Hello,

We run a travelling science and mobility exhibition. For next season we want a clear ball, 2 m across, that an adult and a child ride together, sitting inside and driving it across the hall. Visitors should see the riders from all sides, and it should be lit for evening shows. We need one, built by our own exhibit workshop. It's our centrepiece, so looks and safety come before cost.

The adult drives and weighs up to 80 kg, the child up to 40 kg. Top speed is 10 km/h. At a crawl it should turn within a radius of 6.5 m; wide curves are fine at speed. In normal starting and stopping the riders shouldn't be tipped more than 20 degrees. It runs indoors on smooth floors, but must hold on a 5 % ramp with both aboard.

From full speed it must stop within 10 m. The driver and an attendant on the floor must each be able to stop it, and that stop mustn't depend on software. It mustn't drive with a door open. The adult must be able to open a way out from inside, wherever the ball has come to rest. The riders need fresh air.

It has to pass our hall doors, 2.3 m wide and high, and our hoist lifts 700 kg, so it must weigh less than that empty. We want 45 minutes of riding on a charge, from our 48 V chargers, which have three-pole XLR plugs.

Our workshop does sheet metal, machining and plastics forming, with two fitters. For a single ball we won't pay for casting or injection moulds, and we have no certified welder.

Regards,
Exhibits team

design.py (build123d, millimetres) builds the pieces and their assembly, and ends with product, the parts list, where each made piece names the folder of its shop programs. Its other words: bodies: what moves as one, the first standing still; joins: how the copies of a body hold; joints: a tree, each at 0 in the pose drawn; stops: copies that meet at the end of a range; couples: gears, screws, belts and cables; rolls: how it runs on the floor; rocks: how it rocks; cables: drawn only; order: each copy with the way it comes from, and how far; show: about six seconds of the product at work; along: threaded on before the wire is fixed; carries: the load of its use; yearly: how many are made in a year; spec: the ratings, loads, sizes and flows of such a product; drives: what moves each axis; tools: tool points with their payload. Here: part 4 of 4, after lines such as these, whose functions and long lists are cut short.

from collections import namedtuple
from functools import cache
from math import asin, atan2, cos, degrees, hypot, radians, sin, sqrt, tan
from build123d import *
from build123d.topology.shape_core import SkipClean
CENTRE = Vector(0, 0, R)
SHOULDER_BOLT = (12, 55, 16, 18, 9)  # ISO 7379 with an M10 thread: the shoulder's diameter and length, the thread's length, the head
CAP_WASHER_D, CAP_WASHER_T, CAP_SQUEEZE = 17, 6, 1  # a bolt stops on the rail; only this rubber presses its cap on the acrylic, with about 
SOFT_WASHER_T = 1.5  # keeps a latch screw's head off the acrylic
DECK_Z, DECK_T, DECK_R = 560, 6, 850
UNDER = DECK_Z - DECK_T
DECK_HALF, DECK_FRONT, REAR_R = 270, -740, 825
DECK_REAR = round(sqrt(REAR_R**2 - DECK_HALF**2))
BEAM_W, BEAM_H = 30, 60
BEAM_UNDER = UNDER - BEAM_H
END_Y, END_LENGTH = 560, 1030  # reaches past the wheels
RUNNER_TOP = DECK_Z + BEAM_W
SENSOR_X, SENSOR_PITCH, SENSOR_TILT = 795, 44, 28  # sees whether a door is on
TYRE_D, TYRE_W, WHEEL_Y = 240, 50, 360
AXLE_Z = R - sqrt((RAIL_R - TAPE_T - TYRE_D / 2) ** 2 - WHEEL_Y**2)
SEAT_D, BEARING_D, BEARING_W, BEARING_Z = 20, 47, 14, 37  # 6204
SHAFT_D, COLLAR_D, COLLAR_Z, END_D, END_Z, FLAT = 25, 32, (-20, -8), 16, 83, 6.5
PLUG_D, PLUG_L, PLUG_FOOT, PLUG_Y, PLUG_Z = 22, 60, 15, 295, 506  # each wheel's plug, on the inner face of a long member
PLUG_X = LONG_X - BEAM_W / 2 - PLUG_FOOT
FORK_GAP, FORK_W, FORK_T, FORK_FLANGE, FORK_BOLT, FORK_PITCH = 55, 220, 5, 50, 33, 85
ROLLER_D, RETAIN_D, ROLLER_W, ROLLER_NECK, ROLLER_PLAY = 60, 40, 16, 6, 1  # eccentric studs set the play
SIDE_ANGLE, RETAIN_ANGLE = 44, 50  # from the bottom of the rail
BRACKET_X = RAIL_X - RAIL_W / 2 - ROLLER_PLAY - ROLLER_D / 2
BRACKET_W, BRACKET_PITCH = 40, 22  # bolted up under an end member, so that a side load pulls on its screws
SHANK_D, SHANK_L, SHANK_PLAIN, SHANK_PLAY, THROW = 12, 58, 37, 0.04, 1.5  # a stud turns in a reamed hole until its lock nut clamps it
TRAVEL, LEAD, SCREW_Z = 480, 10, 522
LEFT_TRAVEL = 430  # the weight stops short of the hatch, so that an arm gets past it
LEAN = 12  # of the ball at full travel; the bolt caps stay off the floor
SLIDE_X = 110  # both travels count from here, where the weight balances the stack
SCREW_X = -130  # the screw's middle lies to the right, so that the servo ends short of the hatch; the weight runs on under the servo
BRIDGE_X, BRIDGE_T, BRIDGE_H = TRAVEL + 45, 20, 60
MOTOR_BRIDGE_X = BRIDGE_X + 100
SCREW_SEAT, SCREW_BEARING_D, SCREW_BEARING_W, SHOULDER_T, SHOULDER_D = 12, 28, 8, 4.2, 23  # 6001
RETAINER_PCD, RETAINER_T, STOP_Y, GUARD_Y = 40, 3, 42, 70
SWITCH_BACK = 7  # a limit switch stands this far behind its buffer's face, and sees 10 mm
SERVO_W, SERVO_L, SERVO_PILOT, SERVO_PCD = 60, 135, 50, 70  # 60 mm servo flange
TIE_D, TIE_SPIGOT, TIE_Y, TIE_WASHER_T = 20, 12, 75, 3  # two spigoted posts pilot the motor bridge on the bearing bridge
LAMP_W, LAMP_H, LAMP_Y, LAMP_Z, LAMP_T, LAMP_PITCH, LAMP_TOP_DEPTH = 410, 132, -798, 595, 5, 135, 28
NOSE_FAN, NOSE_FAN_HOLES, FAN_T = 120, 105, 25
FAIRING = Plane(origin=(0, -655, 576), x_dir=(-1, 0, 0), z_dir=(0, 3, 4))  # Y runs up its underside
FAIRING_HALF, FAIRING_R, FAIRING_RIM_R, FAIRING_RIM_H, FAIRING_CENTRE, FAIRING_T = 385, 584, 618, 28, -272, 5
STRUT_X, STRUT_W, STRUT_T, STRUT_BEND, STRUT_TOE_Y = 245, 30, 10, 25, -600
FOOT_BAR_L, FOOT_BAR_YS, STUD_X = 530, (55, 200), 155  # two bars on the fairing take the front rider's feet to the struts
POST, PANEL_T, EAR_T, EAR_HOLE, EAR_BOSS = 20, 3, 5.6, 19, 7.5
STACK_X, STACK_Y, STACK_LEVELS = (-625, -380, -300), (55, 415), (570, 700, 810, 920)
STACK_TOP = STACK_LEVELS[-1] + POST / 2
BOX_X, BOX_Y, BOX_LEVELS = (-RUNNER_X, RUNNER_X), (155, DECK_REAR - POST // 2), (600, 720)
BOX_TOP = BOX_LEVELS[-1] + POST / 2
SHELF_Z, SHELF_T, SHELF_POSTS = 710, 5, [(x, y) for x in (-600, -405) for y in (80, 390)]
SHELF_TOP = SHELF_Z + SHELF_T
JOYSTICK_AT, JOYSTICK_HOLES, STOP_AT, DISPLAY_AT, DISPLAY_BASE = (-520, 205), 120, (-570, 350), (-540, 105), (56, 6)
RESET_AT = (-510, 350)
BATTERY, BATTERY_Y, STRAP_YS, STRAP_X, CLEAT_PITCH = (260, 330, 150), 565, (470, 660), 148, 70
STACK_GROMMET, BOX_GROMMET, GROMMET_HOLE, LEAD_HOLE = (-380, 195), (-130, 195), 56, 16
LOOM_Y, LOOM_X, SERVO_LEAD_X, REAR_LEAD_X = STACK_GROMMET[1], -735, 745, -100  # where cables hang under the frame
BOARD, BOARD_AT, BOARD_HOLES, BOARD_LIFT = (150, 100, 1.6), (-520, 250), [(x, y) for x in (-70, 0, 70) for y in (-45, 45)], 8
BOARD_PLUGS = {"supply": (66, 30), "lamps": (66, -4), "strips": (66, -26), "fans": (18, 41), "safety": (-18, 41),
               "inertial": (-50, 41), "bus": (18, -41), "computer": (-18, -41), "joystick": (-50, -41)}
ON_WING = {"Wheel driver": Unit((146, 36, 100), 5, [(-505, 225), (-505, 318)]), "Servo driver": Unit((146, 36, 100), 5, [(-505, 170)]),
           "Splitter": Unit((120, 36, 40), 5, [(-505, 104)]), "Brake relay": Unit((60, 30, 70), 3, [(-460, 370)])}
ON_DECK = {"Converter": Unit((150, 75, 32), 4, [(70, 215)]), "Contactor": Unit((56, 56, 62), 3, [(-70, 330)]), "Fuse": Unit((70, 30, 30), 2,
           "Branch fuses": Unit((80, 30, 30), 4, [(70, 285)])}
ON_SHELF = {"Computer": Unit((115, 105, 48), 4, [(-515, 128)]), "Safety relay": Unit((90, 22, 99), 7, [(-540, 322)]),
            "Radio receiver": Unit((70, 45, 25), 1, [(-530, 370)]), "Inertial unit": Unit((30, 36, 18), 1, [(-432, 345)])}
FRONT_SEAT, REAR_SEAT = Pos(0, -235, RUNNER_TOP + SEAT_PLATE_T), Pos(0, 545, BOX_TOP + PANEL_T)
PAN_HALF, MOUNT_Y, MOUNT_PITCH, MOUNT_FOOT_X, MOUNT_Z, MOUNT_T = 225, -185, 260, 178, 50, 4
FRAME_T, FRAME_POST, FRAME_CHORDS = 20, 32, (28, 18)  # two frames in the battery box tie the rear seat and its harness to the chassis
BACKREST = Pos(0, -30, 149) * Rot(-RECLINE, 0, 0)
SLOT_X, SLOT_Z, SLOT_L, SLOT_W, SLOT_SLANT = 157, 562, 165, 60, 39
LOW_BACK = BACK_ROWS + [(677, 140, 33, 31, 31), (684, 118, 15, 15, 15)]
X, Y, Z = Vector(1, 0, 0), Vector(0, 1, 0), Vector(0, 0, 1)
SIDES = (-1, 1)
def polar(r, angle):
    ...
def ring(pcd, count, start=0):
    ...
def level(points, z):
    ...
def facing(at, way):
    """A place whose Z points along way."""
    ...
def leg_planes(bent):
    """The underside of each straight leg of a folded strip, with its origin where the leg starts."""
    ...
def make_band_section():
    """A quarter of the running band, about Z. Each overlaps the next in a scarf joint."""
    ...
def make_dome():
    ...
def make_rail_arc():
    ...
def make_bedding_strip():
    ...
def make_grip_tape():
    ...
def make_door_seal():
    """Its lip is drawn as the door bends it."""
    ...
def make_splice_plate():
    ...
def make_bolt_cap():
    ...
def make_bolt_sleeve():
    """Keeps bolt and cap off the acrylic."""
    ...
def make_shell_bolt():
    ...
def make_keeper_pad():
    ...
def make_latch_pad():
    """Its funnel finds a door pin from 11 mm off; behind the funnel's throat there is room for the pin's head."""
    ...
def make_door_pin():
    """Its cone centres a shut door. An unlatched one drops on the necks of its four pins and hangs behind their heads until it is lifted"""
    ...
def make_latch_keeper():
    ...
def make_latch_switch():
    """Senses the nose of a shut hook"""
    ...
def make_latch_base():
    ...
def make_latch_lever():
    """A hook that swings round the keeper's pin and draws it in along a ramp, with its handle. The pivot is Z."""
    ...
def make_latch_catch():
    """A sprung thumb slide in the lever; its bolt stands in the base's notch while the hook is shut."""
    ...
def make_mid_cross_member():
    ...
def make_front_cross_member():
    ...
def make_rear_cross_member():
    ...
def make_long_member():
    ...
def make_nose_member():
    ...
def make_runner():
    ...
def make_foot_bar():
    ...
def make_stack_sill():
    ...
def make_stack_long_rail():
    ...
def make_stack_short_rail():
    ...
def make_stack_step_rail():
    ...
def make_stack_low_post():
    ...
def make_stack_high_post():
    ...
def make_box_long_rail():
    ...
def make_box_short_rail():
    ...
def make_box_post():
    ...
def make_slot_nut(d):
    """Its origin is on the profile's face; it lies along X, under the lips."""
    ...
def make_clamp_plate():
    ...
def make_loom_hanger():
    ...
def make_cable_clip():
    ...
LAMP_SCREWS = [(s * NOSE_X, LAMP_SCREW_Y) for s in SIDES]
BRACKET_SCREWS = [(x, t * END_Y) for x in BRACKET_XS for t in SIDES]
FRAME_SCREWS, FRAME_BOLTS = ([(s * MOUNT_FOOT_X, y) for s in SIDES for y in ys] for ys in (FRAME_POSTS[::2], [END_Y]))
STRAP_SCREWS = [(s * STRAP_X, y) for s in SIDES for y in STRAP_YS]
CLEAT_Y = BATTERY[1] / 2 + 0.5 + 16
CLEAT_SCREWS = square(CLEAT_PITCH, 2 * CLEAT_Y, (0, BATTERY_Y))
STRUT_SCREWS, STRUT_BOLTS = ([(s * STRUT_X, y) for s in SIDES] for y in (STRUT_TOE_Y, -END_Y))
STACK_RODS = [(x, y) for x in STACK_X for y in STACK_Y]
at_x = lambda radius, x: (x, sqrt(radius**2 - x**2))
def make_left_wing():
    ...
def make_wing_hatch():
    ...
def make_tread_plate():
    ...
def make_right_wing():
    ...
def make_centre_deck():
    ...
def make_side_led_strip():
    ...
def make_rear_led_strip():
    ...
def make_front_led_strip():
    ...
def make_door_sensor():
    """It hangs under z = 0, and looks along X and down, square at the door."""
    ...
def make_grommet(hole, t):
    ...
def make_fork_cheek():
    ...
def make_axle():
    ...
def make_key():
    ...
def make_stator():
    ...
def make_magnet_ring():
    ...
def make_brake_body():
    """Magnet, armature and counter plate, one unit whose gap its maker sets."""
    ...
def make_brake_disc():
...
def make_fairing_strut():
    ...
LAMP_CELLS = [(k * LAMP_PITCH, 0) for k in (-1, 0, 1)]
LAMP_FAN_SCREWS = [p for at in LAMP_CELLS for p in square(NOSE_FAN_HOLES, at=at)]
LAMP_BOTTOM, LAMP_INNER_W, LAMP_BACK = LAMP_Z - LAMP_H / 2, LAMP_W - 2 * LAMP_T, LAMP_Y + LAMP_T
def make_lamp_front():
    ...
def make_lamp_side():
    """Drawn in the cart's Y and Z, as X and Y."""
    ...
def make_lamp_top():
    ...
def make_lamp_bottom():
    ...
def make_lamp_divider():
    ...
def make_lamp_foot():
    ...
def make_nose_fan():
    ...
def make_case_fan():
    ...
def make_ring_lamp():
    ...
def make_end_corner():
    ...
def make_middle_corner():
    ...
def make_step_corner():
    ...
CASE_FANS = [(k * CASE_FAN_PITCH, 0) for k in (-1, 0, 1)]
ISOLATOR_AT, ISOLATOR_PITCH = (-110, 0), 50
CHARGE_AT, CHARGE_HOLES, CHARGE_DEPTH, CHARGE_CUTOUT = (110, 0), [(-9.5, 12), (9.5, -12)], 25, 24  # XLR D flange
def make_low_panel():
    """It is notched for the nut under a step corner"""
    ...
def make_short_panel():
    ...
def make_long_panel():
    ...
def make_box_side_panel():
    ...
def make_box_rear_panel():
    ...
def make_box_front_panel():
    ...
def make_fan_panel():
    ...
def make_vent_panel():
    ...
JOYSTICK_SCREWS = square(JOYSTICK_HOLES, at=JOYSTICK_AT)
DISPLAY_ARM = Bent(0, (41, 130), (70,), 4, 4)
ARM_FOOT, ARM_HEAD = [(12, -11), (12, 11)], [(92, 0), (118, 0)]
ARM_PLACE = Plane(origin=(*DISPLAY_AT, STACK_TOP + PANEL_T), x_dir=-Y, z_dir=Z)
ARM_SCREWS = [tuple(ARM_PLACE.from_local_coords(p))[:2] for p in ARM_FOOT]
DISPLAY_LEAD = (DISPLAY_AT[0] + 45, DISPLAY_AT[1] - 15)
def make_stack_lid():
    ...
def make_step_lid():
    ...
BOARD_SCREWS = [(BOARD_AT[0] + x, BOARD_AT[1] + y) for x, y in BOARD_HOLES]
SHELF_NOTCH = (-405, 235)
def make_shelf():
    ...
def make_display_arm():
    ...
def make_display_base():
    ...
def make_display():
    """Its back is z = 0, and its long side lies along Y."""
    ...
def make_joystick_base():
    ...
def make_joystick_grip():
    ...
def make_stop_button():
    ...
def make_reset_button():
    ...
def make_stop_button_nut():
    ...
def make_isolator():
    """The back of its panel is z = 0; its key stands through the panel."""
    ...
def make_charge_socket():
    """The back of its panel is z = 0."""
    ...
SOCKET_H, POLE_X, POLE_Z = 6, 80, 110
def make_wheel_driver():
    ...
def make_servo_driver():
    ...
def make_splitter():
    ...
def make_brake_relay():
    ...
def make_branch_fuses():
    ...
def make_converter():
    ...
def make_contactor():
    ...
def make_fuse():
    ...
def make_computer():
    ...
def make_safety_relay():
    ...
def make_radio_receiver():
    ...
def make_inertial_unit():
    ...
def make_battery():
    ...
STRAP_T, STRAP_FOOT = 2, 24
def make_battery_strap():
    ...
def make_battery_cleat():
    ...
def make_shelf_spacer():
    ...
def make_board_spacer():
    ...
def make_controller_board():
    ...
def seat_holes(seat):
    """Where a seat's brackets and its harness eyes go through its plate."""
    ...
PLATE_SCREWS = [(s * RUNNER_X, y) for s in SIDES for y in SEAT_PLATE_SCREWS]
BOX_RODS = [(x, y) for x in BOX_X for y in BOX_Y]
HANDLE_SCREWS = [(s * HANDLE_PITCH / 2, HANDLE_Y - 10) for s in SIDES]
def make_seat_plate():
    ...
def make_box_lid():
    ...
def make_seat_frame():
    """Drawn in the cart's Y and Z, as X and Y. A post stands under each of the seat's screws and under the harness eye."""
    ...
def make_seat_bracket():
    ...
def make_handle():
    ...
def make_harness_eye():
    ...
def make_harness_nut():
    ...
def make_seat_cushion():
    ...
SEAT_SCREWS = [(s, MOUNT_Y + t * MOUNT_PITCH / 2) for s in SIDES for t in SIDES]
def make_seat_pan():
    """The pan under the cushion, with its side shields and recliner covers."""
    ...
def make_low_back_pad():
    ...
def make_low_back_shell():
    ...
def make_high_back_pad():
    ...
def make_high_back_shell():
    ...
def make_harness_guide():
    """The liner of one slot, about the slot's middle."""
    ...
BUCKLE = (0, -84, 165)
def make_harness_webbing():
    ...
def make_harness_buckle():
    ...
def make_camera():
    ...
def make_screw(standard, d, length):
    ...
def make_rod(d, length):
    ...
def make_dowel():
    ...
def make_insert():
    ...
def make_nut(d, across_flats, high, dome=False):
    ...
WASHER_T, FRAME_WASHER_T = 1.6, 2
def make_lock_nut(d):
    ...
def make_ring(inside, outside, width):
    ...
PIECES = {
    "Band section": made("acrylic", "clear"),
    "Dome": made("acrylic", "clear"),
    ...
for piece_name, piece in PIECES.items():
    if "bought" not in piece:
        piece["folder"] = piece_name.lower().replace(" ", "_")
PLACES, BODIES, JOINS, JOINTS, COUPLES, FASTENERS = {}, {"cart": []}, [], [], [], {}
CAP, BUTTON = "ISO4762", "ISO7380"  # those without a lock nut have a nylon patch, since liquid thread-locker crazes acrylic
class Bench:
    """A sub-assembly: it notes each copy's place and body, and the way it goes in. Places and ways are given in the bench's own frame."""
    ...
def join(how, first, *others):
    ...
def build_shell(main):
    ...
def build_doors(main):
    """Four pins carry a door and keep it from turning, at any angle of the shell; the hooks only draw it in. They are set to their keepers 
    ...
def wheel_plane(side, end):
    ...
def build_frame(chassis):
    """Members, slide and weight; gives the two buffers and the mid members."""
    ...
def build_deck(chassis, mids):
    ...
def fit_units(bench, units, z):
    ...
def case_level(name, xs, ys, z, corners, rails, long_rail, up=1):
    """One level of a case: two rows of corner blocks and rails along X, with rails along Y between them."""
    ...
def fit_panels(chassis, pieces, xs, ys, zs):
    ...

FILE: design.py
def build_stack(chassis):
    upper, lower = STACK_X[:2], STACK_X[::2]
    posts = lambda xs, zs: [(x, y, sum(zs) / 2) for x in xs for y in STACK_Y]
    top, step = STACK_TOP + PANEL_T, STACK_LEVELS[1] + POST / 2 + PANEL_T
    tie_rods = lambda points, z: chassis.screws("ROD", 5, z + 5 - UNDER - 1, level(points, z + 5), Z)
    fit_units(chassis, ON_WING, DECK_Z)
    chassis.put("Shelf spacer", level(SHELF_POSTS, DECK_Z), Z * 200)
    shelf = Bench("shelf")
    shelf.put("Shelf", [(0, 0, SHELF_Z)])
    fit_units(shelf, ON_SHELF, SHELF_TOP)
    shelf.put("Board spacer", level(BOARD_SCREWS, SHELF_TOP), Z * 30)
    shelf.put("Controller board", [(*BOARD_AT, SHELF_TOP + BOARD_LIFT)], Z * 150)
    shelf.screws(BUTTON, 3, 6, level(BOARD_SCREWS, SHELF_TOP + BOARD_LIFT + BOARD[2]), Z)
    chassis.take(case_level("stack level 1", lower, STACK_Y, STACK_LEVELS[0], ["End corner"] * 2, ["Stack sill"], "Stack long rail"), Z * 300)
    chassis.put("Stack low post", posts(lower, STACK_LEVELS[:2]), Z * 200)
    # The step corners have no post: each stands on a nut on its tie rod, which the upper tiers are clamped against
    tie_rods(STACK_RODS[2:4], top)
    chassis.put("Lock nut M5", [facing(p, -Z) for p in level(STACK_RODS[2:4], STACK_LEVELS[1] - POST / 2)], Z * 300)
    chassis.take(case_level("stack level 2", STACK_X, STACK_Y, STACK_LEVELS[1], ["Middle corner", "Step corner", "End corner"], ["Stack short rail", "Stack step rail"], "Stack long rail", (1, 1, -1)), Z * 300)
    chassis.take(shelf, Z * 200)
    chassis.screws(BUTTON, 5, 12, level(SHELF_POSTS, SHELF_TOP), Z)
    for k, piece in ((2, "Middle corner"), (3, "End corner")):
        chassis.put("Stack high post", posts(upper, STACK_LEVELS[k - 1:k + 1]), Z * 300)
        chassis.take(case_level(f"stack level {k + 1}", upper, STACK_Y, STACK_LEVELS[k], [piece] * 2, ["Stack short rail"], "Stack long rail", -1), Z * 200)
    fit_panels(chassis, ("Low panel", "Low panel", "Fan panel", "Vent panel"), lower, STACK_Y, STACK_LEVELS[:2])
    for k in (1, 2):
        fit_panels(chassis, ("Short panel", "Short panel", "Long panel", "Long panel"), upper, STACK_Y, STACK_LEVELS[k:k + 2])
    lid = Bench("stack lid")
    lid.put("Stack lid", [(0, 0, STACK_TOP)])
    lid.step([lid.copy("Joystick base", (*JOYSTICK_AT, top)), lid.copy("Joystick grip", (*JOYSTICK_AT, top + 24))], Z * 60)
    lid.screws(BUTTON, 4, 12, level(JOYSTICK_SCREWS, STACK_TOP), -Z)
    lid.put("Lead grommet", [(*DISPLAY_LEAD, STACK_TOP)], Z * 40)
    lid.put("Stop button", [(*STOP_AT, top)], Z * 80)
    lid.put("Reset button", [(*RESET_AT, top)], Z * 80)
    lid.put("Stop button nut", level([STOP_AT, RESET_AT], STACK_TOP - 5), Z * -60)
    lid.put("Display arm", [ARM_PLACE.location], Z * 60)
    lid.screws(BUTTON, 4, 14, level(ARM_SCREWS, top + DISPLAY_ARM.t), Z)
    lid.lock_nuts(4, ARM_SCREWS, STACK_TOP)
    head = Bench("display", lid.at * ARM_PLACE.location * leg_planes(DISPLAY_ARM)[1].location)
    middle = (ARM_HEAD[0][0] + ARM_HEAD[1][0]) / 2
    head.put("Display base", [(middle, 0, DISPLAY_ARM.t)], X * 150)
    head.put("Display", [(middle, 0, DISPLAY_ARM.t + DISPLAY_BASE[1])], X * 150)
    head.screws(BUTTON, 4, 16, level(ARM_HEAD, 0), -Z)
    lid.steps += head.steps
    tie_rods(STACK_RODS[4:], step)
    chassis.put("Step lid", [(0, 0, step - PANEL_T)], Z * 400)
    chassis.put("Dome nut", level(STACK_RODS[4:], step), Z * 30)
    tie_rods(STACK_RODS[:2], top)
    chassis.take(lid, Z * 100)
    chassis.put("Dome nut", level(STACK_RODS[:4], top), Z * 30)


def fit_seat_brackets(bench, seat, screw):
    feet, eyes = seat_holes(seat)
    bench.put("Seat bracket", [seat * Pos(0, MOUNT_Y, 0) * Rot(0, 0, turn) for turn in (0, 180)], Z * 100)
    bench.screws(BUTTON, 8, screw, level(feet, seat.position.Z + MOUNT_T), Z)
    bench.put("Harness eye", level(eyes, seat.position.Z), Z * 50)
    return feet, eyes


def fit_seat(bench, seat, kind, *moves, screws_from=()):
    back = seat * BACKREST
    guides = [back * Pos(s * SLOT_X, 0, SLOT_Z) * Rot(0, 90 - s * (90 - SLOT_SLANT), 0) for s in SIDES]
    parts = [bench.copy("Seat pan", seat), bench.copy("Seat cushion", seat), bench.copy(f"{kind} back pad", back), bench.copy(f"{kind} back shell", back)]
    bench.step(parts + [bench.copy("Harness guide", place) for place in guides], *moves)
    for side in SIDES:
        bench.screws(BUTTON, 8, 16, [(seat * Pos(s * (PAN_HALF + MOUNT_T), y, MOUNT_Z)).position for s, y in SEAT_SCREWS if s == side], X * side, then=screws_from)
    bench.put("Harness buckle", [back * facing(BUCKLE, -Y)], (0, -170, 100), X * 1200)
    bench.put("Harness webbing", [back], in_place="threaded")
    return parts


def build_battery_box(chassis):
    fit_units(chassis, ON_DECK, DECK_Z)
    chassis.put("Battery", [(0, BATTERY_Y, DECK_Z)], Z * 250)
    chassis.put("Battery strap", [(0, y, DECK_Z) for y in STRAP_YS], Z * 250)
    chassis.put("Battery cleat", [Plane(origin=(0, BATTERY_Y + s * CLEAT_Y, DECK_Z), x_dir=Y * -s, z_dir=Z).location for s in SIDES], Z * 250)
    chassis.screws(BUTTON, 6, 8, level(STRAP_SCREWS + CLEAT_SCREWS, DECK_Z + STRAP_T), Z)
    chassis.put("Seat frame", [Plane(origin=(s * MOUNT_FOOT_X - FRAME_T / 2, 0, 0), x_dir=Y, z_dir=X).location for s in SIDES], Z * 200)
    chassis.screws(BUTTON, 8, 22, level(FRAME_SCREWS, UNDER), -Z)
    chassis.put("Frame washer", level(FRAME_BOLTS, BEAM_UNDER - FRAME_WASHER_T), Z * -30)
    chassis.screws(CAP, 8, 90, level(FRAME_BOLTS, BEAM_UNDER - FRAME_WASHER_T), -Z)
    for k, z in enumerate(BOX_LEVELS):
        if k:
            chassis.put("Box post", level(BOX_RODS, sum(BOX_LEVELS) / 2), Z * 200)
        chassis.take(case_level(f"box level {k + 1}", BOX_X, BOX_Y, z, ["End corner"] * 2, ["Box short rail"], "Box long rail", 1 - 2 * k), Z * 250)
    fit_panels(chassis, ("Box front panel", "Box rear panel", "Box side panel", "Box side panel"), BOX_X, BOX_Y, BOX_LEVELS)
    top = REAR_SEAT.position.Z
    chassis.screws("ROD", 5, top + 5 - RUNNER_TOP + 7, level(BOX_RODS, top + 5), Z)
    lid = Bench("box lid")
    lid.put("Box lid", [(0, 0, BOX_TOP)])
    lid.put("Handle", [(0, HANDLE_SCREWS[0][1], top)], Z * 60)
    lid.screws(BUTTON, 5, 10, level(HANDLE_SCREWS, BOX_TOP), -Z)
    chassis.take(lid, Z * 100)
    chassis.put("Dome nut", level(BOX_RODS, top), Z * 30)
    fit_seat_brackets(chassis, REAR_SEAT, 30)


def build_guide(main, side, end):
    """The two rollers at one corner, set 1 mm clear of the rail's lip. The bench's X and Y are the cart's Y and Z."""
    name = f"{'front' if end < 0 else 'rear'} {'right' if side < 0 else 'left'}"
    out = side * end  # the bench's Z points outboard or inboard
    guide = Bench(f"{name} guide", Plane(origin=(side * BRACKET_X, 0, 0), x_dir=Y * end, z_dir=X * end).location)
    guide.put("Roller bracket", [Location()])
    for kind, stud, roller, at, way, angle in (("side", "Roller stud", "Roller", (*SIDE_STUD, 0), SIDE_WAY, SIDE_ANGLE),
                                               ("retaining", "Retaining stud", "Retaining roller", (*RETAIN_STUD, out * BRACKET_W / 2), Z * out, RETAIN_ANGLE)):
        body, place = f"{name} {kind} roller", Plane(origin=at, x_dir=(*polar(1, angle), 0), z_dir=way).location
        guide.step([guide.copy(stud, place), guide.copy(roller, place * Pos(0, 0, ROLLER_NECK + ROLLER_W / 2), body)], way * (SHANK_L + 10))
        guide.put(f"Lock nut M{SHANK_D}", [place * facing((-THROW, 0, -BRACKET_W), -Z)], way * -30)
        guide.hinge(body, at=tuple(Vector(at) + way * (ROLLER_NECK + ROLLER_W / 2)), axis=way)
    main.take(guide, X * -side * 75, (0, -end * 440, -170), X * side * 900)
    main.screws(BUTTON, 8, 80, level([(x, y) for x, y in BRACKET_SCREWS if x * side > 0 < y * end], DECK_Z), Z, then=(Z * 10, X * side * 700))


FROM_NOSE = (Z * 170, Y * 400, X * 1200)


def build_nose(main):
    box = Bench("lamp box")
    ahead = Plane(origin=(0, LAMP_BACK, LAMP_Z), x_dir=X, z_dir=-Y).location
    front, = box.put("Lamp front", [ahead])
    bottom, = box.put("Lamp bottom", [(0, LAMP_BACK, LAMP_BOTTOM)], Y * 100)
    top, = box.put("Lamp top", [(0, LAMP_BACK, LAMP_BOTTOM + LAMP_H - LAMP_T)], Y * 100)
    dividers = box.put("Lamp divider", [Plane(origin=((s * LAMP_PITCH + LAMP_T) / 2, LAMP_BACK, LAMP_Z), x_dir=Z, z_dir=-X).location for s in SIDES], Y * 120)
    sides = box.put("Lamp side", [Plane(origin=(x, 0, 0), x_dir=Y, z_dir=X).location for x in (-LAMP_W / 2, LAMP_INNER_W / 2)], Y * 150)
    foot, = box.put("Lamp foot", [(0, DECK_FRONT, DECK_Z)], Y * 100)
    join("glue", front, bottom, top, *dividers, *sides)
    for plate in (bottom, top, foot):
        join("glue", plate, *sides)
    fans = box.put("Nose fan", [ahead * Pos(x, y) * Rot(180, 0, 0) for x, y in LAMP_CELLS], Y * 25, Z * 200)
    box.screws(BUTTON, 4, 12, [(ahead * Pos(x, y, LAMP_T)).position for x, y in LAMP_FAN_SCREWS], -Y)
    for lamp, on in zip(box.put("Ring lamp", [ahead * Pos(x, y) for x, y in LAMP_CELLS[::2]], Y * -40), fans[::2]):
        join("glue", lamp, on)
    main.take(box, *FROM_NOSE)
    main.put("Wide washer", level(LAMP_SCREWS, DECK_Z + LAMP_T), *FROM_NOSE)
    main.screws(BUTTON, 6, 20, level(LAMP_SCREWS, DECK_Z + LAMP_T + WASHER_T), Z, then=FROM_NOSE)
    main.put("Fairing strut", [Plane(origin=(x, y, DECK_Z), x_dir=-Y, z_dir=Z).location for x, y in STRUT_BOLTS], *FROM_NOSE)
    main.screws(BUTTON, 8, 22, level(STRUT_BOLTS, DECK_Z + STRUT_T), Z, then=FROM_NOSE)
    main.screws(BUTTON, 6, 16, level(STRUT_SCREWS, DECK_Z + STRUT_T), Z, then=FROM_NOSE)
    rest, bar_top = Bench("foot rest", FAIRING.location), FAIRING_T + BEAM_W
    rest.put("Fairing", [Location()])
    rest.put("Foot bar", [Plane(origin=(0, y, FAIRING_T + BEAM_W / 2), x_dir=Y, z_dir=X).location for y in FOOT_BAR_YS], Z * 60)
    rest.screws(BUTTON, 8, 70, level(FAIRING_STUDS, bar_top), Z)
    rest.put("Frame washer", level(FAIRING_STUDS, -FRAME_WASHER_T), Z * -50)
    rest.put("Lock nut M8", [facing(p, -Z) for p in level(FAIRING_STUDS, -FRAME_WASHER_T)], Z * -50)
    main.take(rest, *FROM_NOSE)
    main.screws(BUTTON, 8, 45, [FAIRING.from_local_coords(p) for p in level(FAIRING_HOLES, bar_top)], FAIRING.z_dir, then=FROM_NOSE)


def build():
    """Gives the order of assembly, and the buffers that end the weight's travel."""
    main, chassis = Bench("sphere"), Bench("chassis")
    JOINTS.append({"name": "shell", "type": "hinge", "on": "cart", "moves": "shell", "at": list(CENTRE), "axis": [1, 0, 0]})
    JOINTS.append({"name": "shift", "type": "slide", "on": "cart", "moves": "shift", "at": [SLIDE_X, 0, SCREW_Z], "axis": [1, 0, 0], "range": [-TRAVEL, LEFT_TRAVEL]})
    build_shell(main)
    buffers, mids = build_frame(chassis)
    build_deck(chassis, mids)
    build_battery_box(chassis)
    build_stack(chassis)
    plate = Bench("seat plate")
    plate.put("Seat plate", [(0, 0, RUNNER_TOP)])
    feet, eyes = fit_seat_brackets(plate, FRONT_SEAT, 22)
    plate.lock_nuts(8, feet, RUNNER_TOP)
    plate.put("Harness nut", level(eyes, RUNNER_TOP - 9), Z * -30)
    chassis.take(plate, Z * 100)
    chassis.screws(BUTTON, 6, 14, level(PLATE_SCREWS, FRONT_SEAT.position.Z), Z)
    # The chassis hangs by its four harness eyes from a beam that reaches through the chocked band
    main.take(chassis, Z * 402, Y * -7, X * 1700)
    for side in SIDES:
        for end in SIDES:
            build_guide(main, side, end)
    build_nose(main)
    fit_seat(main, REAR_SEAT, "High", Y * -420, X * 1200, screws_from=(Y * -560, X * 1500))
    parts = fit_seat(main, FRONT_SEAT, "Low", Z * 130, Y * 120, X * 1200)
    join("glue", parts[2], *main.put("Camera", [FRONT_SEAT * BACKREST * Pos(15, 0, LOW_BACK[-1][0])], Z * 80))
    build_doors(main)
    return main.steps, buffers


ORDER, BUFFERS = build()

# ================================================================ cables
CABLES, RED, BLACK_LEAD, GREY, ORANGE = [], "red rubber", "black rubber", "grey rubber", "orange rubber"
LOOM_Z, OVER_DRIVERS, RISER_X, DROP_X = BEAM_UNDER - 8, SHELF_Z - 16, SHELF_NOTCH[0] + 3, SHELF_NOTCH[0] - 16
STACK_LANES = [Vector(STACK_GROMMET) + p for p in ring(38, 13) + ring(20, 7)]  # the thick cables take the outer ring
BOX_LANES = [Vector(BOX_GROMMET) + p for p in ring(22, 5)]


def cable(d, finish, *corners):
    """Straight runs between corners, with bends of a little over three diameters."""
    points = [Vector(p) for p in corners]
    ways = [(b - a).normalized() for a, b in zip(points, points[1:])]
    through = [(points[0], ways[0])]
    for p, a, b in zip(points[1:], ways, ways[1:]):
        back = 3.3 * d * tan(radians(a.get_angle(b)) / 2)
        through += [(p - a * back, a), (p + b * back, b)]
    through.append((points[-1], ways[-1]))
    CABLES.append({"d": d, "finish": finish, "through": [["cart", [round(v, 2) for v in p], [round(v, 4) for v in way]] for p, way in through]})


def at_z(point, z):
    return Vector(*tuple(point)[:2], z)


def socket(name, k, copy=0, aside=0):
    floor = SHELF_TOP if name in ON_SHELF else DECK_Z
    (length, _, height), count, places = {**ON_WING, **ON_DECK, **ON_SHELF}[name]
    return Vector(places[copy][0] + (k + 0.5 - count / 2) * length / count, places[copy][1] + aside, floor + height + SOCKET_H)


def plug(name, aside=0):
    return Vector(*BOARD_AT, SHELF_TOP + BOARD_LIFT + BOARD[2]) + BOARD_PLUGS[name] + Y * aside


def arch(a, b, z):
    return a, at_z(a, z), at_z(b, z), b


def from_driver(start, lane, z):
    """From a driver's socket down through the stack's grommet, to a height under the frame."""
    return start, at_z(start, OVER_DRIVERS), (RISER_X, start.Y, OVER_DRIVERS), (RISER_X, start.Y, 645), at_z(STACK_LANES[lane], 595), at_z(STACK_LANES[lane], z)


def from_shelf(start, over, lane, z):
    """From a socket above the shelf, down through its notch and the stack's grommet."""
    y = SHELF_NOTCH[1] + 6 * (lane - 12)
    return start, at_z(start, over), (DROP_X, y, over), (DROP_X, y, 670), at_z(STACK_LANES[lane], 595), at_z(STACK_LANES[lane], z)


def into_box(lane, z, *rest):
    """Up through the battery box's grommet, and over to a terminal."""
    return at_z(BOX_LANES[lane], z), at_z(BOX_LANES[lane], 595), at_z(BOX_LANES[lane] + (-10, 60), 625), *rest


def past_weight(lane, x, y, z):
    """Round the end of the weight's travel, toward the front of the cart."""
    return (x, STACK_LANES[lane].Y, z), (x, y, z)


def wire_power():
    minus, plus = (Vector(s * POLE_X, BATTERY_Y - BATTERY[1] / 2 - 12, DECK_Z + POLE_Z) for s in SIDES)
    switched, live = (Vector(ISOLATOR_AT[0], BOX_Y[0] - EAR_T / 2 + 59, sum(BOX_LEVELS) / 2 + s * 10) for s in SIDES)
    over = lambda end, z: (at_z(end, z), end)
    cable(7, RED, plus, *over(socket("Fuse", 1), plus.Z))
    cable(7, RED, *over(socket("Fuse", 0), live.Z)[::-1], live + Y * 40, live)
    cable(7, RED, switched, switched + Y * 40, *over(socket("Contactor", 0), 660))
    cable(7, RED, switched, switched + (10, 30, -4), *over(socket("Branch fuses", 0), 640))
    cable(4, RED, *arch(socket("Branch fuses", 1), socket("Converter", 0), 620))
    charge = Vector(CHARGE_AT[0], BOX_Y[0] - EAR_T / 2 + CHARGE_DEPTH, sum(BOX_LEVELS) / 2)
    cable(4, RED, charge - X * 4, charge + (-4, 40, 0), *over(socket("Branch fuses", 2), charge.Z))
    cable(4, RED, *arch(socket("Branch fuses", 3), socket("Fuse", 0, aside=-6), 625))
    cable(4, BLACK_LEAD, charge + X * 4, charge + (4, 30, 0), (0, 330, 700), minus + (8, -30, 6), minus + (8, 0, 6))
    cable(4, BLACK_LEAD, minus, minus + (25, -20, 0), *over(socket("Converter", 1), 685))
    cable(7, RED, *from_driver(socket("Splitter", 3, 0, -4), 0, LOOM_Z), *into_box(0, LOOM_Z, (-130, 300, 690), *over(socket("Contactor", 2), 690)))
    cable(7, BLACK_LEAD, *from_driver(socket("Splitter", 3, 0, 4), 1, LOOM_Z), *into_box(1, LOOM_Z, (-150, 350, minus.Z), minus - Y * 38, minus))
    for k, driver in enumerate((socket("Wheel driver", 3, 1), socket("Wheel driver", 3), socket("Servo driver", 3))):
        cable(7, ORANGE, *arch(socket("Splitter", k), driver, OVER_DRIVERS + 4))
    for start, lane, box_lane, k in ((plug("supply"), 2, 2, 2), (socket("Computer", 3), 3, 3, 3)):
        cable(5, BLACK_LEAD, *from_shelf(start, 790, lane, LOOM_Z - 8), *into_box(box_lane, LOOM_Z - 8, (-20, 270, 630), *over(socket("Converter", k), 630)))
    cable(4, GREY, *from_shelf(socket("Safety relay", 3), 845, 11, LOOM_Z - 15), *into_box(4, LOOM_Z - 15, (-120, 290, 675), *over(socket("Contactor", 1), 675)))


def wire_drives():
    for lane, (end, side) in enumerate([(e, s) for e in SIDES for s in SIDES], 4):
        z, hub, x = LOOM_Z - 8.5 * (lane % 2), wheel_plane(side, end).from_local_coords, side * PLUG_X
        y = STACK_LANES[lane].Y if end > 0 else -LOOM_Y - 8 * side
        route = past_weight(lane, LOOM_X + 4 - 5 * side, y, z) if end < 0 else ()
        near, far = (Vector(x, end * (PLUG_Y + s * PLUG_L / 2), PLUG_Z) for s in SIDES)
        cable(8, ORANGE, *from_driver(socket("Wheel driver", int(side > 0), int(end > 0), 3 * side), lane, z), *route, (x, y, z), near - Y * end * 16, near)
        cable(8.5, BLACK_LEAD, far, (x, end * WHEEL_Y, PLUG_Z), (x, end * WHEEL_Y, AXLE_Z), hub((0, 0, -40)))
        for d, x, y, z, tail in ((5.5, 0, -1.5, -13, [(46, -13)]), (2.5, 1.4, 2.8, -17, [(24, -17), (32, COLLAR_Z[0])]), (2.5, -1.4, 2.8, -13.5, [(34, -13.5), (34, 8)])):
            cable(d, GREY, *(hub((u, y, v)) for u, v in [(x, -40), (x, z), *tail]))
    x, y = SCREW_X + MOTOR_BRIDGE_X + BRIDGE_T + SERVO_L - 25, SERVO_W / 2 + 12
    cable(7, ORANGE, *from_driver(socket("Servo driver", 0), 8, LOOM_Z - 22), *past_weight(8, SERVO_LEAD_X, 90, LOOM_Z - 22), *level([(SERVO_LEAD_X, 90), (x, 90), (x, y)], SCREW_Z))
    tail, x, z = BRIDGE_X + SWITCH_BACK + SWITCH_L - BUFFER_L, LOOM_X + 20, GUARD_Z - 12
    cable(3, GREY, *from_driver(socket("Servo driver", 1, 0, -4), 12, LOOM_Z), *past_weight(12, x, 90, LOOM_Z), (x, -STOP_Y, SCREW_Z), (SCREW_X - tail, -STOP_Y, SCREW_Z))
    cable(3, GREY, *from_driver(socket("Servo driver", 1, 0, 4), 13, z), *past_weight(13, SERVO_LEAD_X - 15, 90, z), *level([(SERVO_LEAD_X - 15, 90), (GUARD_LEAD[0] + 90, 90)], SCREW_Z - 6),
          (GUARD_LEAD[0] + 60, STOP_Y, z), (*GUARD_LEAD, z), (*GUARD_LEAD, SCREW_Z), (SCREW_X + tail, STOP_Y, SCREW_Z))
    drivers = [socket("Servo driver", 2), socket("Wheel driver", 2), socket("Wheel driver", 2, 1)]
    cable(4, GREY, plug("bus"), at_z(plug("bus"), 760), (DROP_X, 180, 760), (DROP_X, 180, 702), at_z(drivers[0], 702), drivers[0])
    for a, b in zip(drivers, drivers[1:]):
        cable(4, GREY, *arch(a + Y * 5, b - Y * 5, OVER_DRIVERS - 10))


def wire_controls():
    coil, feed, out = (socket("Brake relay", k) for k in range(3))
    start, y = socket("Safety relay", 6), SHELF_NOTCH[1] + 53
    cable(4, GREY, start, at_z(start, 836), (DROP_X, y, 836), (DROP_X, y, 680), at_z(coil, 680), coil)
    cable(4, RED, *arch(socket("Splitter", 4), feed, OVER_DRIVERS + 8))
    chain = [out + Y * 5, socket("Wheel driver", 4, 1), socket("Wheel driver", 4), socket("Servo driver", 4)]
    for a, b in zip(chain, chain[1:]):
        cable(4, RED, *arch(a - Y * 5, b + Y * 5, OVER_DRIVERS - 10))
    cable(4, GREY, *arch(plug("computer"), socket("Computer", 2), 790))
    cable(4, GREY, *arch(plug("inertial"), socket("Inertial unit", 0), 835))
    cable(4, GREY, *arch(plug("safety"), socket("Safety relay", 2), 840))
    cable(4, GREY, *arch(socket("Radio receiver", 0), socket("Safety relay", 1), 840))
    for lane, s in enumerate(SIDES, 18):
        x, z = s * (SENSOR_X - 27), UNDER - 13
        cable(3, GREY, *from_shelf(socket("Safety relay", 4, aside=4 * s), 850, lane, LOOM_Z), *past_weight(lane, x, 90, LOOM_Z), (x, 0, z), (s * (SENSOR_X - 15), 0, z))
    for k, at in ((0, STOP_AT), (5, RESET_AT)):
        button = Vector(*at, STACK_TOP + PANEL_T - 45)
        cable(4, GREY, socket("Safety relay", k), socket("Safety relay", k) + Z * 15, button - Z * 15, button)
    cable(4, GREY, plug("joystick"), at_z(plug("joystick"), 800), (*JOYSTICK_AT, 880), (*JOYSTICK_AT, STACK_TOP + PANEL_T))
    behind = lambda x, z: ARM_PLACE.from_local_coords(leg_planes(DISPLAY_ARM)[1].from_local_coords((x, DISPLAY_LEAD[0] - DISPLAY_AT[0], z)))
    cable(4, BLACK_LEAD, socket("Computer", 1), at_z(socket("Computer", 1), 800), (*DISPLAY_LEAD, 880), (*DISPLAY_LEAD, STACK_TOP + 20), behind(35, -22), behind(80, -22), behind(80, DISPLAY_ARM.t + DISPLAY_BASE[1]))


def wire_lights_and_fans():
    wall, middle = STACK_X[0] - EAR_T / 2 - PANEL_T, sum(STACK_LEVELS[:2]) / 2
    hubs = [Vector(wall, sum(STACK_Y) / 2 + y, middle) for y, _ in CASE_FANS]
    cable(3, BLACK_LEAD, plug("fans"), at_z(plug("fans"), 750), (DROP_X, 270, 750), (DROP_X, 270, 702), (wall + 28, 270, 702), hubs[1] + X * 28, hubs[1])
    for s, hub in zip(SIDES, hubs[::2]):
        cable(3, BLACK_LEAD, hubs[1] + Y * 6 * s, hubs[1] + (16, 6 * s, 0), hub + X * 16, hub)
    hubs = [Vector(x, LAMP_BACK + FAN_T, LAMP_Z) for x, _ in LAMP_CELLS]
    cable(4, BLACK_LEAD, *from_shelf(plug("lamps"), 760, 9, LOOM_Z), *past_weight(9, LOOM_X - 10, -LOOM_Y - 15, LOOM_Z), (0, -LOOM_Y - 15, LOOM_Z), (0, -580, LOOM_Z),
          (45, -606, LOOM_Z), (45, -606, 543), (0, DECK_FRONT - 10, 543), (0, DECK_FRONT - 10, LAMP_Z), hubs[1])
    for s, hub in zip(SIDES, hubs[::2]):
        cable(3, BLACK_LEAD, hubs[1] + X * 8 * s, hubs[1] + (8 * s, 14, 0), hub + Y * 14, hub)
    edge, y = DECK_Z - 8, LOOM_Y
    runs = [[(s * (DECK_R - 120), y, LOOM_Z), (s * at_x(DECK_R, y)[1], y, edge)] for s in SIDES]
    runs.append([(REAR_LEAD_X, y, LOOM_Z), (REAR_LEAD_X, END_Y + 40, LOOM_Z), (REAR_LEAD_X, DECK_REAR, edge)])
    for s in SIDES:
        x, front = LOOM_X - 19 - 2 * s, -y - 21 - 2 * s
        runs.append([*level([(x, y), (x, front), (s * 8, front), (s * 8, -END_Y - 40), (s * 280, -END_Y - 40)], LOOM_Z), (s * 300, DECK_FRONT, edge)])
    for k, (lane, run) in enumerate(zip((10, 14, 15, 16, 17), runs)):
        cable(3, BLACK_LEAD, *from_shelf(plug("strips", 2 * k - 4), 745, lane, LOOM_Z), *run)


for wire in (wire_power, wire_drives, wire_controls, wire_lights_and_fans):
    wire()


def copies(name, piece=None):
    piece = piece or make_screw(*FASTENERS[name])
    return [place * piece for place in PLACES[name]]

if __name__ == "__main__":
    assembly = Compound(children=[
        *copies("Band section", make_band_section()),  # Band section
        *copies("Rail arc", make_rail_arc()),  # Rail arc
        *copies("Bedding strip", make_bedding_strip()),  # Bedding strip
        *copies("Bolt sleeve", make_bolt_sleeve()),  # Bolt sleeve
        *copies("Bolt cap", make_bolt_cap()),  # Bolt cap
        *copies("Cap washer", make_ring(SHOULDER_BOLT[0], CAP_WASHER_D, CAP_WASHER_T)),  # Cap washer
        *copies("Shell bolt", make_shell_bolt()),  # Shell bolt
        *copies("Splice plate", make_splice_plate()),  # Splice plate
        *copies("Dowel", make_dowel()),  # Dowel
        *copies("Grip tape", make_grip_tape()),  # Grip tape
        *copies("Door seal", make_door_seal()),  # Door seal
        *copies("Ball screw", make_ball_screw()),  # Ball screw
        *copies("Ball nut", make_ball_nut()),  # Ball nut
        *copies("Nut block", make_nut_block()),  # Nut block
        *copies("Stop post", make_stop_post()),  # Stop post
        *copies("Bearing bridge", make_bearing_bridge()),  # Bearing bridge
        *copies("Buffer", make_buffer()),  # Buffer
        *copies("Limit switch", make_limit_switch()),  # Limit switch
        *copies("Jam nut", make_nut(12, 18, JAM_NUT_H)),  # Jam nut
        *copies("Screw bearing inner", make_ring(SCREW_SEAT, 17.1, SCREW_BEARING_W)),  # Screw bearing inner
        *copies("Screw bearing outer", make_ring(17.7, SCREW_BEARING_D, SCREW_BEARING_W)),  # Screw bearing outer
        *copies("Bearing retainer", make_bearing_retainer()),  # Bearing retainer
        *copies("Spacer ring", make_ring(SCREW_SEAT + 0.05, 17, SPACER_T)),  # Spacer ring
        *copies("Coupling", make_coupling()),  # Coupling
        *copies("Bridge post", make_bridge_post()),  # Bridge post
        *copies("Motor bridge", make_motor_bridge()),  # Motor bridge
        *copies("Servo case", make_servo_case()),  # Servo case
        *copies("Servo shaft", make_servo_shaft()),  # Servo shaft
        *copies("Mid cross member", make_mid_cross_member()),  # Mid cross member
        *copies("Loom hanger", make_loom_hanger()),  # Loom hanger
        *copies("Slot nut M6", make_slot_nut(6)),  # Slot nut M6
        *copies("Slot nut M8", make_slot_nut(8)),  # Slot nut M8
        *copies("Nut bar", make_nut_bar()),  # Nut bar
        *copies("Guide rail", make_guide_rail()),  # Guide rail
        *copies("Guide block", make_guide_block()),  # Guide block
        *copies("Long member", make_long_member()),  # Long member
        *copies("Wheel plug", make_wheel_plug()),  # Wheel plug
        *copies("Clamp plate", make_clamp_plate()),  # Clamp plate
        *copies("Front cross member", make_front_cross_member()),  # Front cross member
        *copies("Cable clip", make_cable_clip()),  # Cable clip
        *copies("Nose member", make_nose_member()),  # Nose member
        *copies("Rear cross member", make_rear_cross_member()),  # Rear cross member
        *copies("Coupling guard", make_coupling_guard()),  # Coupling guard
        *copies("Lead grommet", make_grommet(LEAD_HOLE, PANEL_T)),  # Lead grommet
        *copies("Carriage", make_carriage()),  # Carriage
        *copies("Weight plate", make_weight_plate()),  # Weight plate
        *copies("Ballast hanger", make_ballast_hanger()),  # Ballast hanger
        *copies("Ballast plate A", make_ballast_plate_a()),  # Ballast plate A
        *copies("Ballast plate B", make_ballast_plate_b()),  # Ballast plate B
        *copies("Ballast plate C", make_ballast_plate_c()),  # Ballast plate C
        *copies("Ballast plate D", make_ballast_plate_d()),  # Ballast plate D
        *copies("Ballast plate E", make_ballast_plate_e()),  # Ballast plate E
        *copies("Ballast washer", make_ring(8.4, 16, WASHER_T)),  # Ballast washer
        *copies("Centre deck", make_centre_deck()),  # Centre deck
        *copies("Right wing", make_right_wing()),  # Right wing
        *copies("Axle", make_axle()),  # Axle
        *copies("Key", make_key()),  # Key
        *copies("Stator", make_stator()),  # Stator
        *copies("Magnet ring", make_magnet_ring()),  # Magnet ring
        *copies("Brake body", make_brake_body()),  # Brake body
        *copies("Brake disc", make_brake_disc()),  # Brake disc
        *copies("Brake carrier", make_brake_carrier()),  # Brake carrier
        *copies("Encoder head", make_encoder_head()),  # Encoder head
        *copies("Encoder ring", make_encoder_ring()),  # Encoder ring
        *copies("Rim drum", make_rim_drum()),  # Rim drum
        *copies("Tyre", make_tyre()),  # Tyre
        *copies("Hub cover", make_hub_cover()),  # Hub cover
        *copies("Wheel bearing inner", make_ring(SEAT_D, 28.6, BEARING_W)),  # Wheel bearing inner
        *copies("Wheel bearing outer", make_ring(29.2, BEARING_D, BEARING_W)),  # Wheel bearing outer
        *copies("Axle sleeve", make_ring(SEAT_D + 0.1, 27, FORK_GAP - BEARING_Z - BEARING_W)),  # Axle sleeve
        *copies("Fork cheek", make_fork_cheek()),  # Fork cheek
        *copies("Lock nut M16", make_lock_nut(16)),  # Lock nut M16
        *copies("Lock nut M8", make_lock_nut(8)),  # Lock nut M8
        *copies("Door sensor", make_door_sensor()),  # Door sensor
        *copies("Runner", make_runner()),  # Runner
        *copies("Slot nut M5", make_slot_nut(5)),  # Slot nut M5
        *copies("Side LED strip", make_side_led_strip()),  # Side LED strip
        *copies("Front LED strip", make_front_led_strip()),  # Front LED strip
        *copies("Left wing", make_left_wing()),  # Left wing
        *copies("Wing hatch", make_wing_hatch()),  # Wing hatch
        *copies("Tread plate", make_tread_plate()),  # Tread plate
        *copies("Rear LED strip", make_rear_led_strip()),  # Rear LED strip
        *copies("Deck grommet", make_grommet(GROMMET_HOLE, DECK_T)),  # Deck grommet
        *copies("Converter", make_converter()),  # Converter
        *copies("Contactor", make_contactor()),  # Contactor
        *copies("Fuse", make_fuse()),  # Fuse
        *copies("Branch fuses", make_branch_fuses()),  # Branch fuses
        *copies("Battery", make_battery()),  # Battery
        *copies("Battery strap", make_battery_strap()),  # Battery strap
        *copies("Battery cleat", make_battery_cleat()),  # Battery cleat
        *copies("Seat frame", make_seat_frame()),  # Seat frame
        *copies("Frame washer", make_ring(8.4, 24, FRAME_WASHER_T)),  # Frame washer
        *copies("End corner", make_end_corner()),  # End corner
        *copies("Box short rail", make_box_short_rail()),  # Box short rail
        *copies("Box long rail", make_box_long_rail()),  # Box long rail
        *copies("Box post", make_box_post()),  # Box post
        *copies("Box front panel", make_box_front_panel()),  # Box front panel
        *copies("Isolator", make_isolator()),  # Isolator
        *copies("Charge socket", make_charge_socket()),  # Charge socket
        *copies("Box rear panel", make_box_rear_panel()),  # Box rear panel
        *copies("Box side panel", make_box_side_panel()),  # Box side panel
        *copies("Wheel driver", make_wheel_driver()),  # Wheel driver
        *copies("Servo driver", make_servo_driver()),  # Servo driver
        *copies("Splitter", make_splitter()),  # Splitter
        *copies("Brake relay", make_brake_relay()),  # Brake relay
        *copies("Shelf spacer", make_shelf_spacer()),  # Shelf spacer
        *copies("Shelf", make_shelf()),  # Shelf
        *copies("Computer", make_computer()),  # Computer
        *copies("Safety relay", make_safety_relay()),  # Safety relay
        *copies("Radio receiver", make_radio_receiver()),  # Radio receiver
        *copies("Inertial unit", make_inertial_unit()),  # Inertial unit
        *copies("Board spacer", make_board_spacer()),  # Board spacer
        *copies("Controller board", make_controller_board()),  # Controller board
        *copies("Stack sill", make_stack_sill()),  # Stack sill
        *copies("Stack long rail", make_stack_long_rail()),  # Stack long rail
        *copies("Stack low post", make_stack_low_post()),  # Stack low post
        *copies("Lock nut M5", make_lock_nut(5)),  # Lock nut M5
        *copies("Middle corner", make_middle_corner()),  # Middle corner
        *copies("Stack short rail", make_stack_short_rail()),  # Stack short rail
        *copies("Step corner", make_step_corner()),  # Step corner
        *copies("Stack step rail", make_stack_step_rail()),  # Stack step rail
        *copies("Stack high post", make_stack_high_post()),  # Stack high post
        *copies("Low panel", make_low_panel()),  # Low panel
        *copies("Fan panel", make_fan_panel()),  # Fan panel
        *copies("Case fan", make_case_fan()),  # Case fan
        *copies("Vent panel", make_vent_panel()),  # Vent panel
        *copies("Short panel", make_short_panel()),  # Short panel
        *copies("Long panel", make_long_panel()),  # Long panel
        *copies("Stack lid", make_stack_lid()),  # Stack lid
        *copies("Joystick base", make_joystick_base()),  # Joystick base
        *copies("Joystick grip", make_joystick_grip()),  # Joystick grip
        *copies("Stop button", make_stop_button()),  # Stop button
        *copies("Reset button", make_reset_button()),  # Reset button
        *copies("Stop button nut", make_stop_button_nut()),  # Stop button nut
        *copies("Display arm", make_display_arm()),  # Display arm
        *copies("Lock nut M4", make_lock_nut(4)),  # Lock nut M4
        *copies("Display base", make_display_base()),  # Display base
        *copies("Display", make_display()),  # Display
        *copies("Step lid", make_step_lid()),  # Step lid
        *copies("Dome nut", make_nut(5, 8, 4, dome=True)),  # Dome nut
        *copies("Seat plate", make_seat_plate()),  # Seat plate
        *copies("Seat bracket", make_seat_bracket()),  # Seat bracket
        *copies("Harness eye", make_harness_eye()),  # Harness eye
        *copies("Harness nut", make_harness_nut()),  # Harness nut
        *copies("Roller bracket", make_roller_bracket()),  # Roller bracket
        *copies("Roller stud", make_roller_stud()),  # Roller stud
        *copies("Roller", make_roller(ROLLER_D)),  # Roller
        *copies("Lock nut M12", make_lock_nut(12)),  # Lock nut M12
        *copies("Retaining stud", make_roller_stud()),  # Retaining stud
        *copies("Retaining roller", make_roller(RETAIN_D)),  # Retaining roller
        *copies("Lamp front", make_lamp_front()),  # Lamp front
        *copies("Lamp bottom", make_lamp_bottom()),  # Lamp bottom
        *copies("Lamp top", make_lamp_top()),  # Lamp top
        *copies("Lamp divider", make_lamp_divider()),  # Lamp divider
        *copies("Lamp side", make_lamp_side()),  # Lamp side
        *copies("Lamp foot", make_lamp_foot()),  # Lamp foot
        *copies("Nose fan", make_nose_fan()),  # Nose fan
        *copies("Ring lamp", make_ring_lamp()),  # Ring lamp
        *copies("Wide washer", make_ring(6.4, 18, WASHER_T)),  # Wide washer
        *copies("Thick washer", make_ring(6.4, 17, TIE_WASHER_T)),  # Thick washer
        *copies("Fairing strut", make_fairing_strut()),  # Fairing strut
        *copies("Fairing", make_fairing()),  # Fairing
        *copies("Foot bar", make_foot_bar()),  # Foot bar
        *copies("Box lid", make_box_lid()),  # Box lid
        *copies("Handle", make_handle()),  # Handle
        *copies("Seat pan", make_seat_pan()),  # Seat pan
        *copies("Seat cushion", make_seat_cushion()),  # Seat cushion
        *copies("High back pad", make_high_back_pad()),  # High back pad
        *copies("High back shell", make_high_back_shell()),  # High back shell
        *copies("Harness guide", make_harness_guide()),  # Harness guide
        *copies("Harness buckle", make_harness_buckle()),  # Harness buckle
        *copies("Harness webbing", make_harness_webbing()),  # Harness webbing
        *copies("Low back pad", make_low_back_pad()),  # Low back pad
        *copies("Low back shell", make_low_back_shell()),  # Low back shell
        *copies("Camera", make_camera()),  # Camera
        *copies("Dome", make_dome()),  # Dome
        *copies("Keeper pad", make_keeper_pad()),  # Keeper pad
        *copies("Pin insert", make_insert()),  # Pin insert
        *copies("Door pin", make_door_pin()),  # Door pin
        *copies("Latch switch", make_latch_switch()),  # Latch switch
        *copies("Latch pad", make_latch_pad()),  # Latch pad
        *copies("Latch keeper", make_latch_keeper()),  # Latch keeper
        *copies("Latch base", make_latch_base()),  # Latch base
        *copies("Latch lever", make_latch_lever()),  # Latch lever
        *copies("Latch catch", make_latch_catch()),  # Latch catch
        *copies("Soft washer", make_ring(5.3, 12, SOFT_WASHER_T)),  # Soft washer
        *copies("Set screw M5x8", make_rod(5, 8)),  # Set screw M5x8
        *copies("Set screw M5x10", make_rod(5, 10)),  # Set screw M5x10
        *copies("Cap screw M4x10"),  # Cap screw M4x10
        *copies("Cap screw M4x14"),  # Cap screw M4x14
        *copies("Cap screw M4x16"),  # Cap screw M4x16
        *copies("Cap screw M5x20"),  # Cap screw M5x20
        *copies("Cap screw M6x35"),  # Cap screw M6x35
        *copies("Cap screw M6x55"),  # Cap screw M6x55
        *copies("Cap screw M8x25"),  # Cap screw M8x25
        *copies("Cap screw M8x50"),  # Cap screw M8x50
        *copies("Cap screw M8x90"),  # Cap screw M8x90
        *copies("Cap screw M8x200"),  # Cap screw M8x200
        *copies("Cap screw M10x90"),  # Cap screw M10x90
        *copies("Button screw M3x6"),  # Button screw M3x6
        *copies("Button screw M3x8"),  # Button screw M3x8
        *copies("Button screw M4x8"),  # Button screw M4x8
        *copies("Button screw M4x12"),  # Button screw M4x12
        *copies("Button screw M4x14"),  # Button screw M4x14
        *copies("Button screw M4x16"),  # Button screw M4x16
        *copies("Button screw M5x10"),  # Button screw M5x10
        *copies("Button screw M5x12"),  # Button screw M5x12
        *copies("Button screw M5x16"),  # Button screw M5x16
        *copies("Button screw M5x20"),  # Button screw M5x20
        *copies("Button screw M5x45"),  # Button screw M5x45
        *copies("Button screw M6x8"),  # Button screw M6x8
        *copies("Button screw M6x14"),  # Button screw M6x14
        *copies("Button screw M6x16"),  # Button screw M6x16
        *copies("Button screw M6x20"),  # Button screw M6x20
        *copies("Button screw M8x16"),  # Button screw M8x16
        *copies("Button screw M8x22"),  # Button screw M8x22
        *copies("Button screw M8x30"),  # Button screw M8x30
        *copies("Button screw M8x45"),  # Button screw M8x45
        *copies("Button screw M8x70"),  # Button screw M8x70
        *copies("Button screw M8x80"),  # Button screw M8x80
        *copies("Tie rod M5x155", make_rod(5, 155)),  # Tie rod M5x155
        *copies("Tie rod M5x163", make_rod(5, 163)),  # Tie rod M5x163
        *copies("Tie rod M5x383", make_rod(5, 383)),  # Tie rod M5x383
        *copies("Panel screw 2.9x13"),  # Panel screw 2.9x13
    ])

product = {
    "name": "Rideable sphere",
    "yearly": 1,
    "pieces": PIECES,
    "bodies": BODIES,
    "joins": JOINS,
    # The shell's hinge has no shaft: two rails, four wheels and eight rollers are its bearing
    "joints": JOINTS,
    "couples": COUPLES,
    "stops": [{"joint": "shift", "at": at, "between": [piece, buffer]}
              for at, piece, buffer in zip((-TRAVEL, LEFT_TRAVEL), ("Nut block-1", "Stop post-1"), BUFFERS)],
    "rolls": {"along": [0, -1, 0], "wheels": [["shell", *(f"Band section-{k}" for k in range(1, 5))]], "driven_by": "shell"},
    "rocks": {"axis": [0, 1, 0], "centre": list(CENTRE), "range": [-LEAN, LEAN]},
    # Four hub motors of 12 Nm (24 peak) act on the shell through 799 / 120; the servo's 0.64 Nm acts through a 10 mm lead.
    # The four 20 Nm brakes give 533 Nm on the shell: they hold it on a 7 % slope with both riders, and stop it from 10 km/h in 7 m.
    # The cart hangs as a pendulum of about 1170 Nm: the controller eases starts and stops to 0.25 m/s2, which swings it 14 degrees.
    # It gives the weight its full travel only at a crawl, and paces it by the inertial unit's roll rate, so that the ball doesn't rock onto its bolt caps.
    # Across a slope it slides the weight uphill.
    "drives": [
        {"joint": "shell", "by": ["Stator-1", "Magnet ring-1"], "rated": 319, "peak": 639, "speed": 159, "brake": True},
        {"joint": "shift", "by": ["Servo case-1", "Servo shaft-1"], "rated": 360, "peak": 1080, "speed": 200, "brake": True},
    ],
    "tools": [{"on": "Seat cushion-1", "at": [0, 300, 920], "payload_kg": 80}, {"on": "Seat cushion-2", "at": [0, -480, 780], "payload_kg": 40}],
    "carries": [{"on": ["Seat pan-1"], "newtons": 800}, {"on": ["Seat pan-2"], "newtons": 400}, {"on": ["Foot bar-2"], "newtons": 400}],
    # 48 V, 60 A: battery, fuse, isolator, contactor and splitter, on 10 mm2 wire. The splitter fuses each wheel driver (30 A) and the servo driver (15 A).
    #   Each hub motor (12 A peak), its brake and its encoder share one cable from a channel of a wheel driver to the wheel's plug. From there their own three leads
    #   run in a sleeve through the hollow axle: the stator's has 3 x 1 mm2 and the Hall wires.
    #   The splitter's 5 A output feeds all five brakes (2 A), through the brake relay and the drivers' brake outputs.
    #   The servo (12 A peak), its brake and its encoder share one cable to the servo driver, which also reads both limit switches.
    #   The charging socket reaches the battery through a 10 A branch fuse and the main fuse, with the isolator off.
    # 12 V, 20 A: the converter, fed from the isolator through the other 10 A branch fuse. One output goes to the computer and its display (3 A), one to the controller board (5 A).
    #   The board switches the three case fans, the three nose fans with their two ring lamps, and the five LED strips; it feeds the safety relay and the radio.
    # 5 V, 1 A: the board's regulator, for its processor, the joystick and the inertial unit. A CAN cable runs from the board through the three drivers;
    #   a TVS array at the board's plug clamps both of its lines.
    # Stop: the button's two contacts, both door sensors and the radio receiver (the remote stop, and a switch at each of the eight hooks) feed the safety relay.
    #   It tells the board to ramp down. After 0.3 s it drops the contactor and the brake relay, which opens the brakes' supply and the drivers' torque-off inputs:
    #   the brakes close whatever the board does, and whatever the motors feed back. It pulls in again only on the reset button, and only if both have opened.
    #   The receiver's contact for the two harness buckles lies in series with that button, so an open buckle bars the reset but doesn't trip the relay.
    #   The latch switches on the shell have their own cells, so no cable crosses a joint.
    "cables": CABLES,
    "order": ORDER,
    "show": [
        {"light": True, "seconds": 0.3},
        {"move": {"shell": 45}, "seconds": 0.9},
        {"move": {"shell": 200, "shift": -TRAVEL, "rock": -LEAN}, "seconds": 2.6},
        {"move": {"shell": 360, "shift": 0, "rock": 0}, "seconds": 2.6},
    ],
    "spec": {"size": [2000, 2000, 2000], "grams": 550000, "volts": 48, "watts": 1400},
}
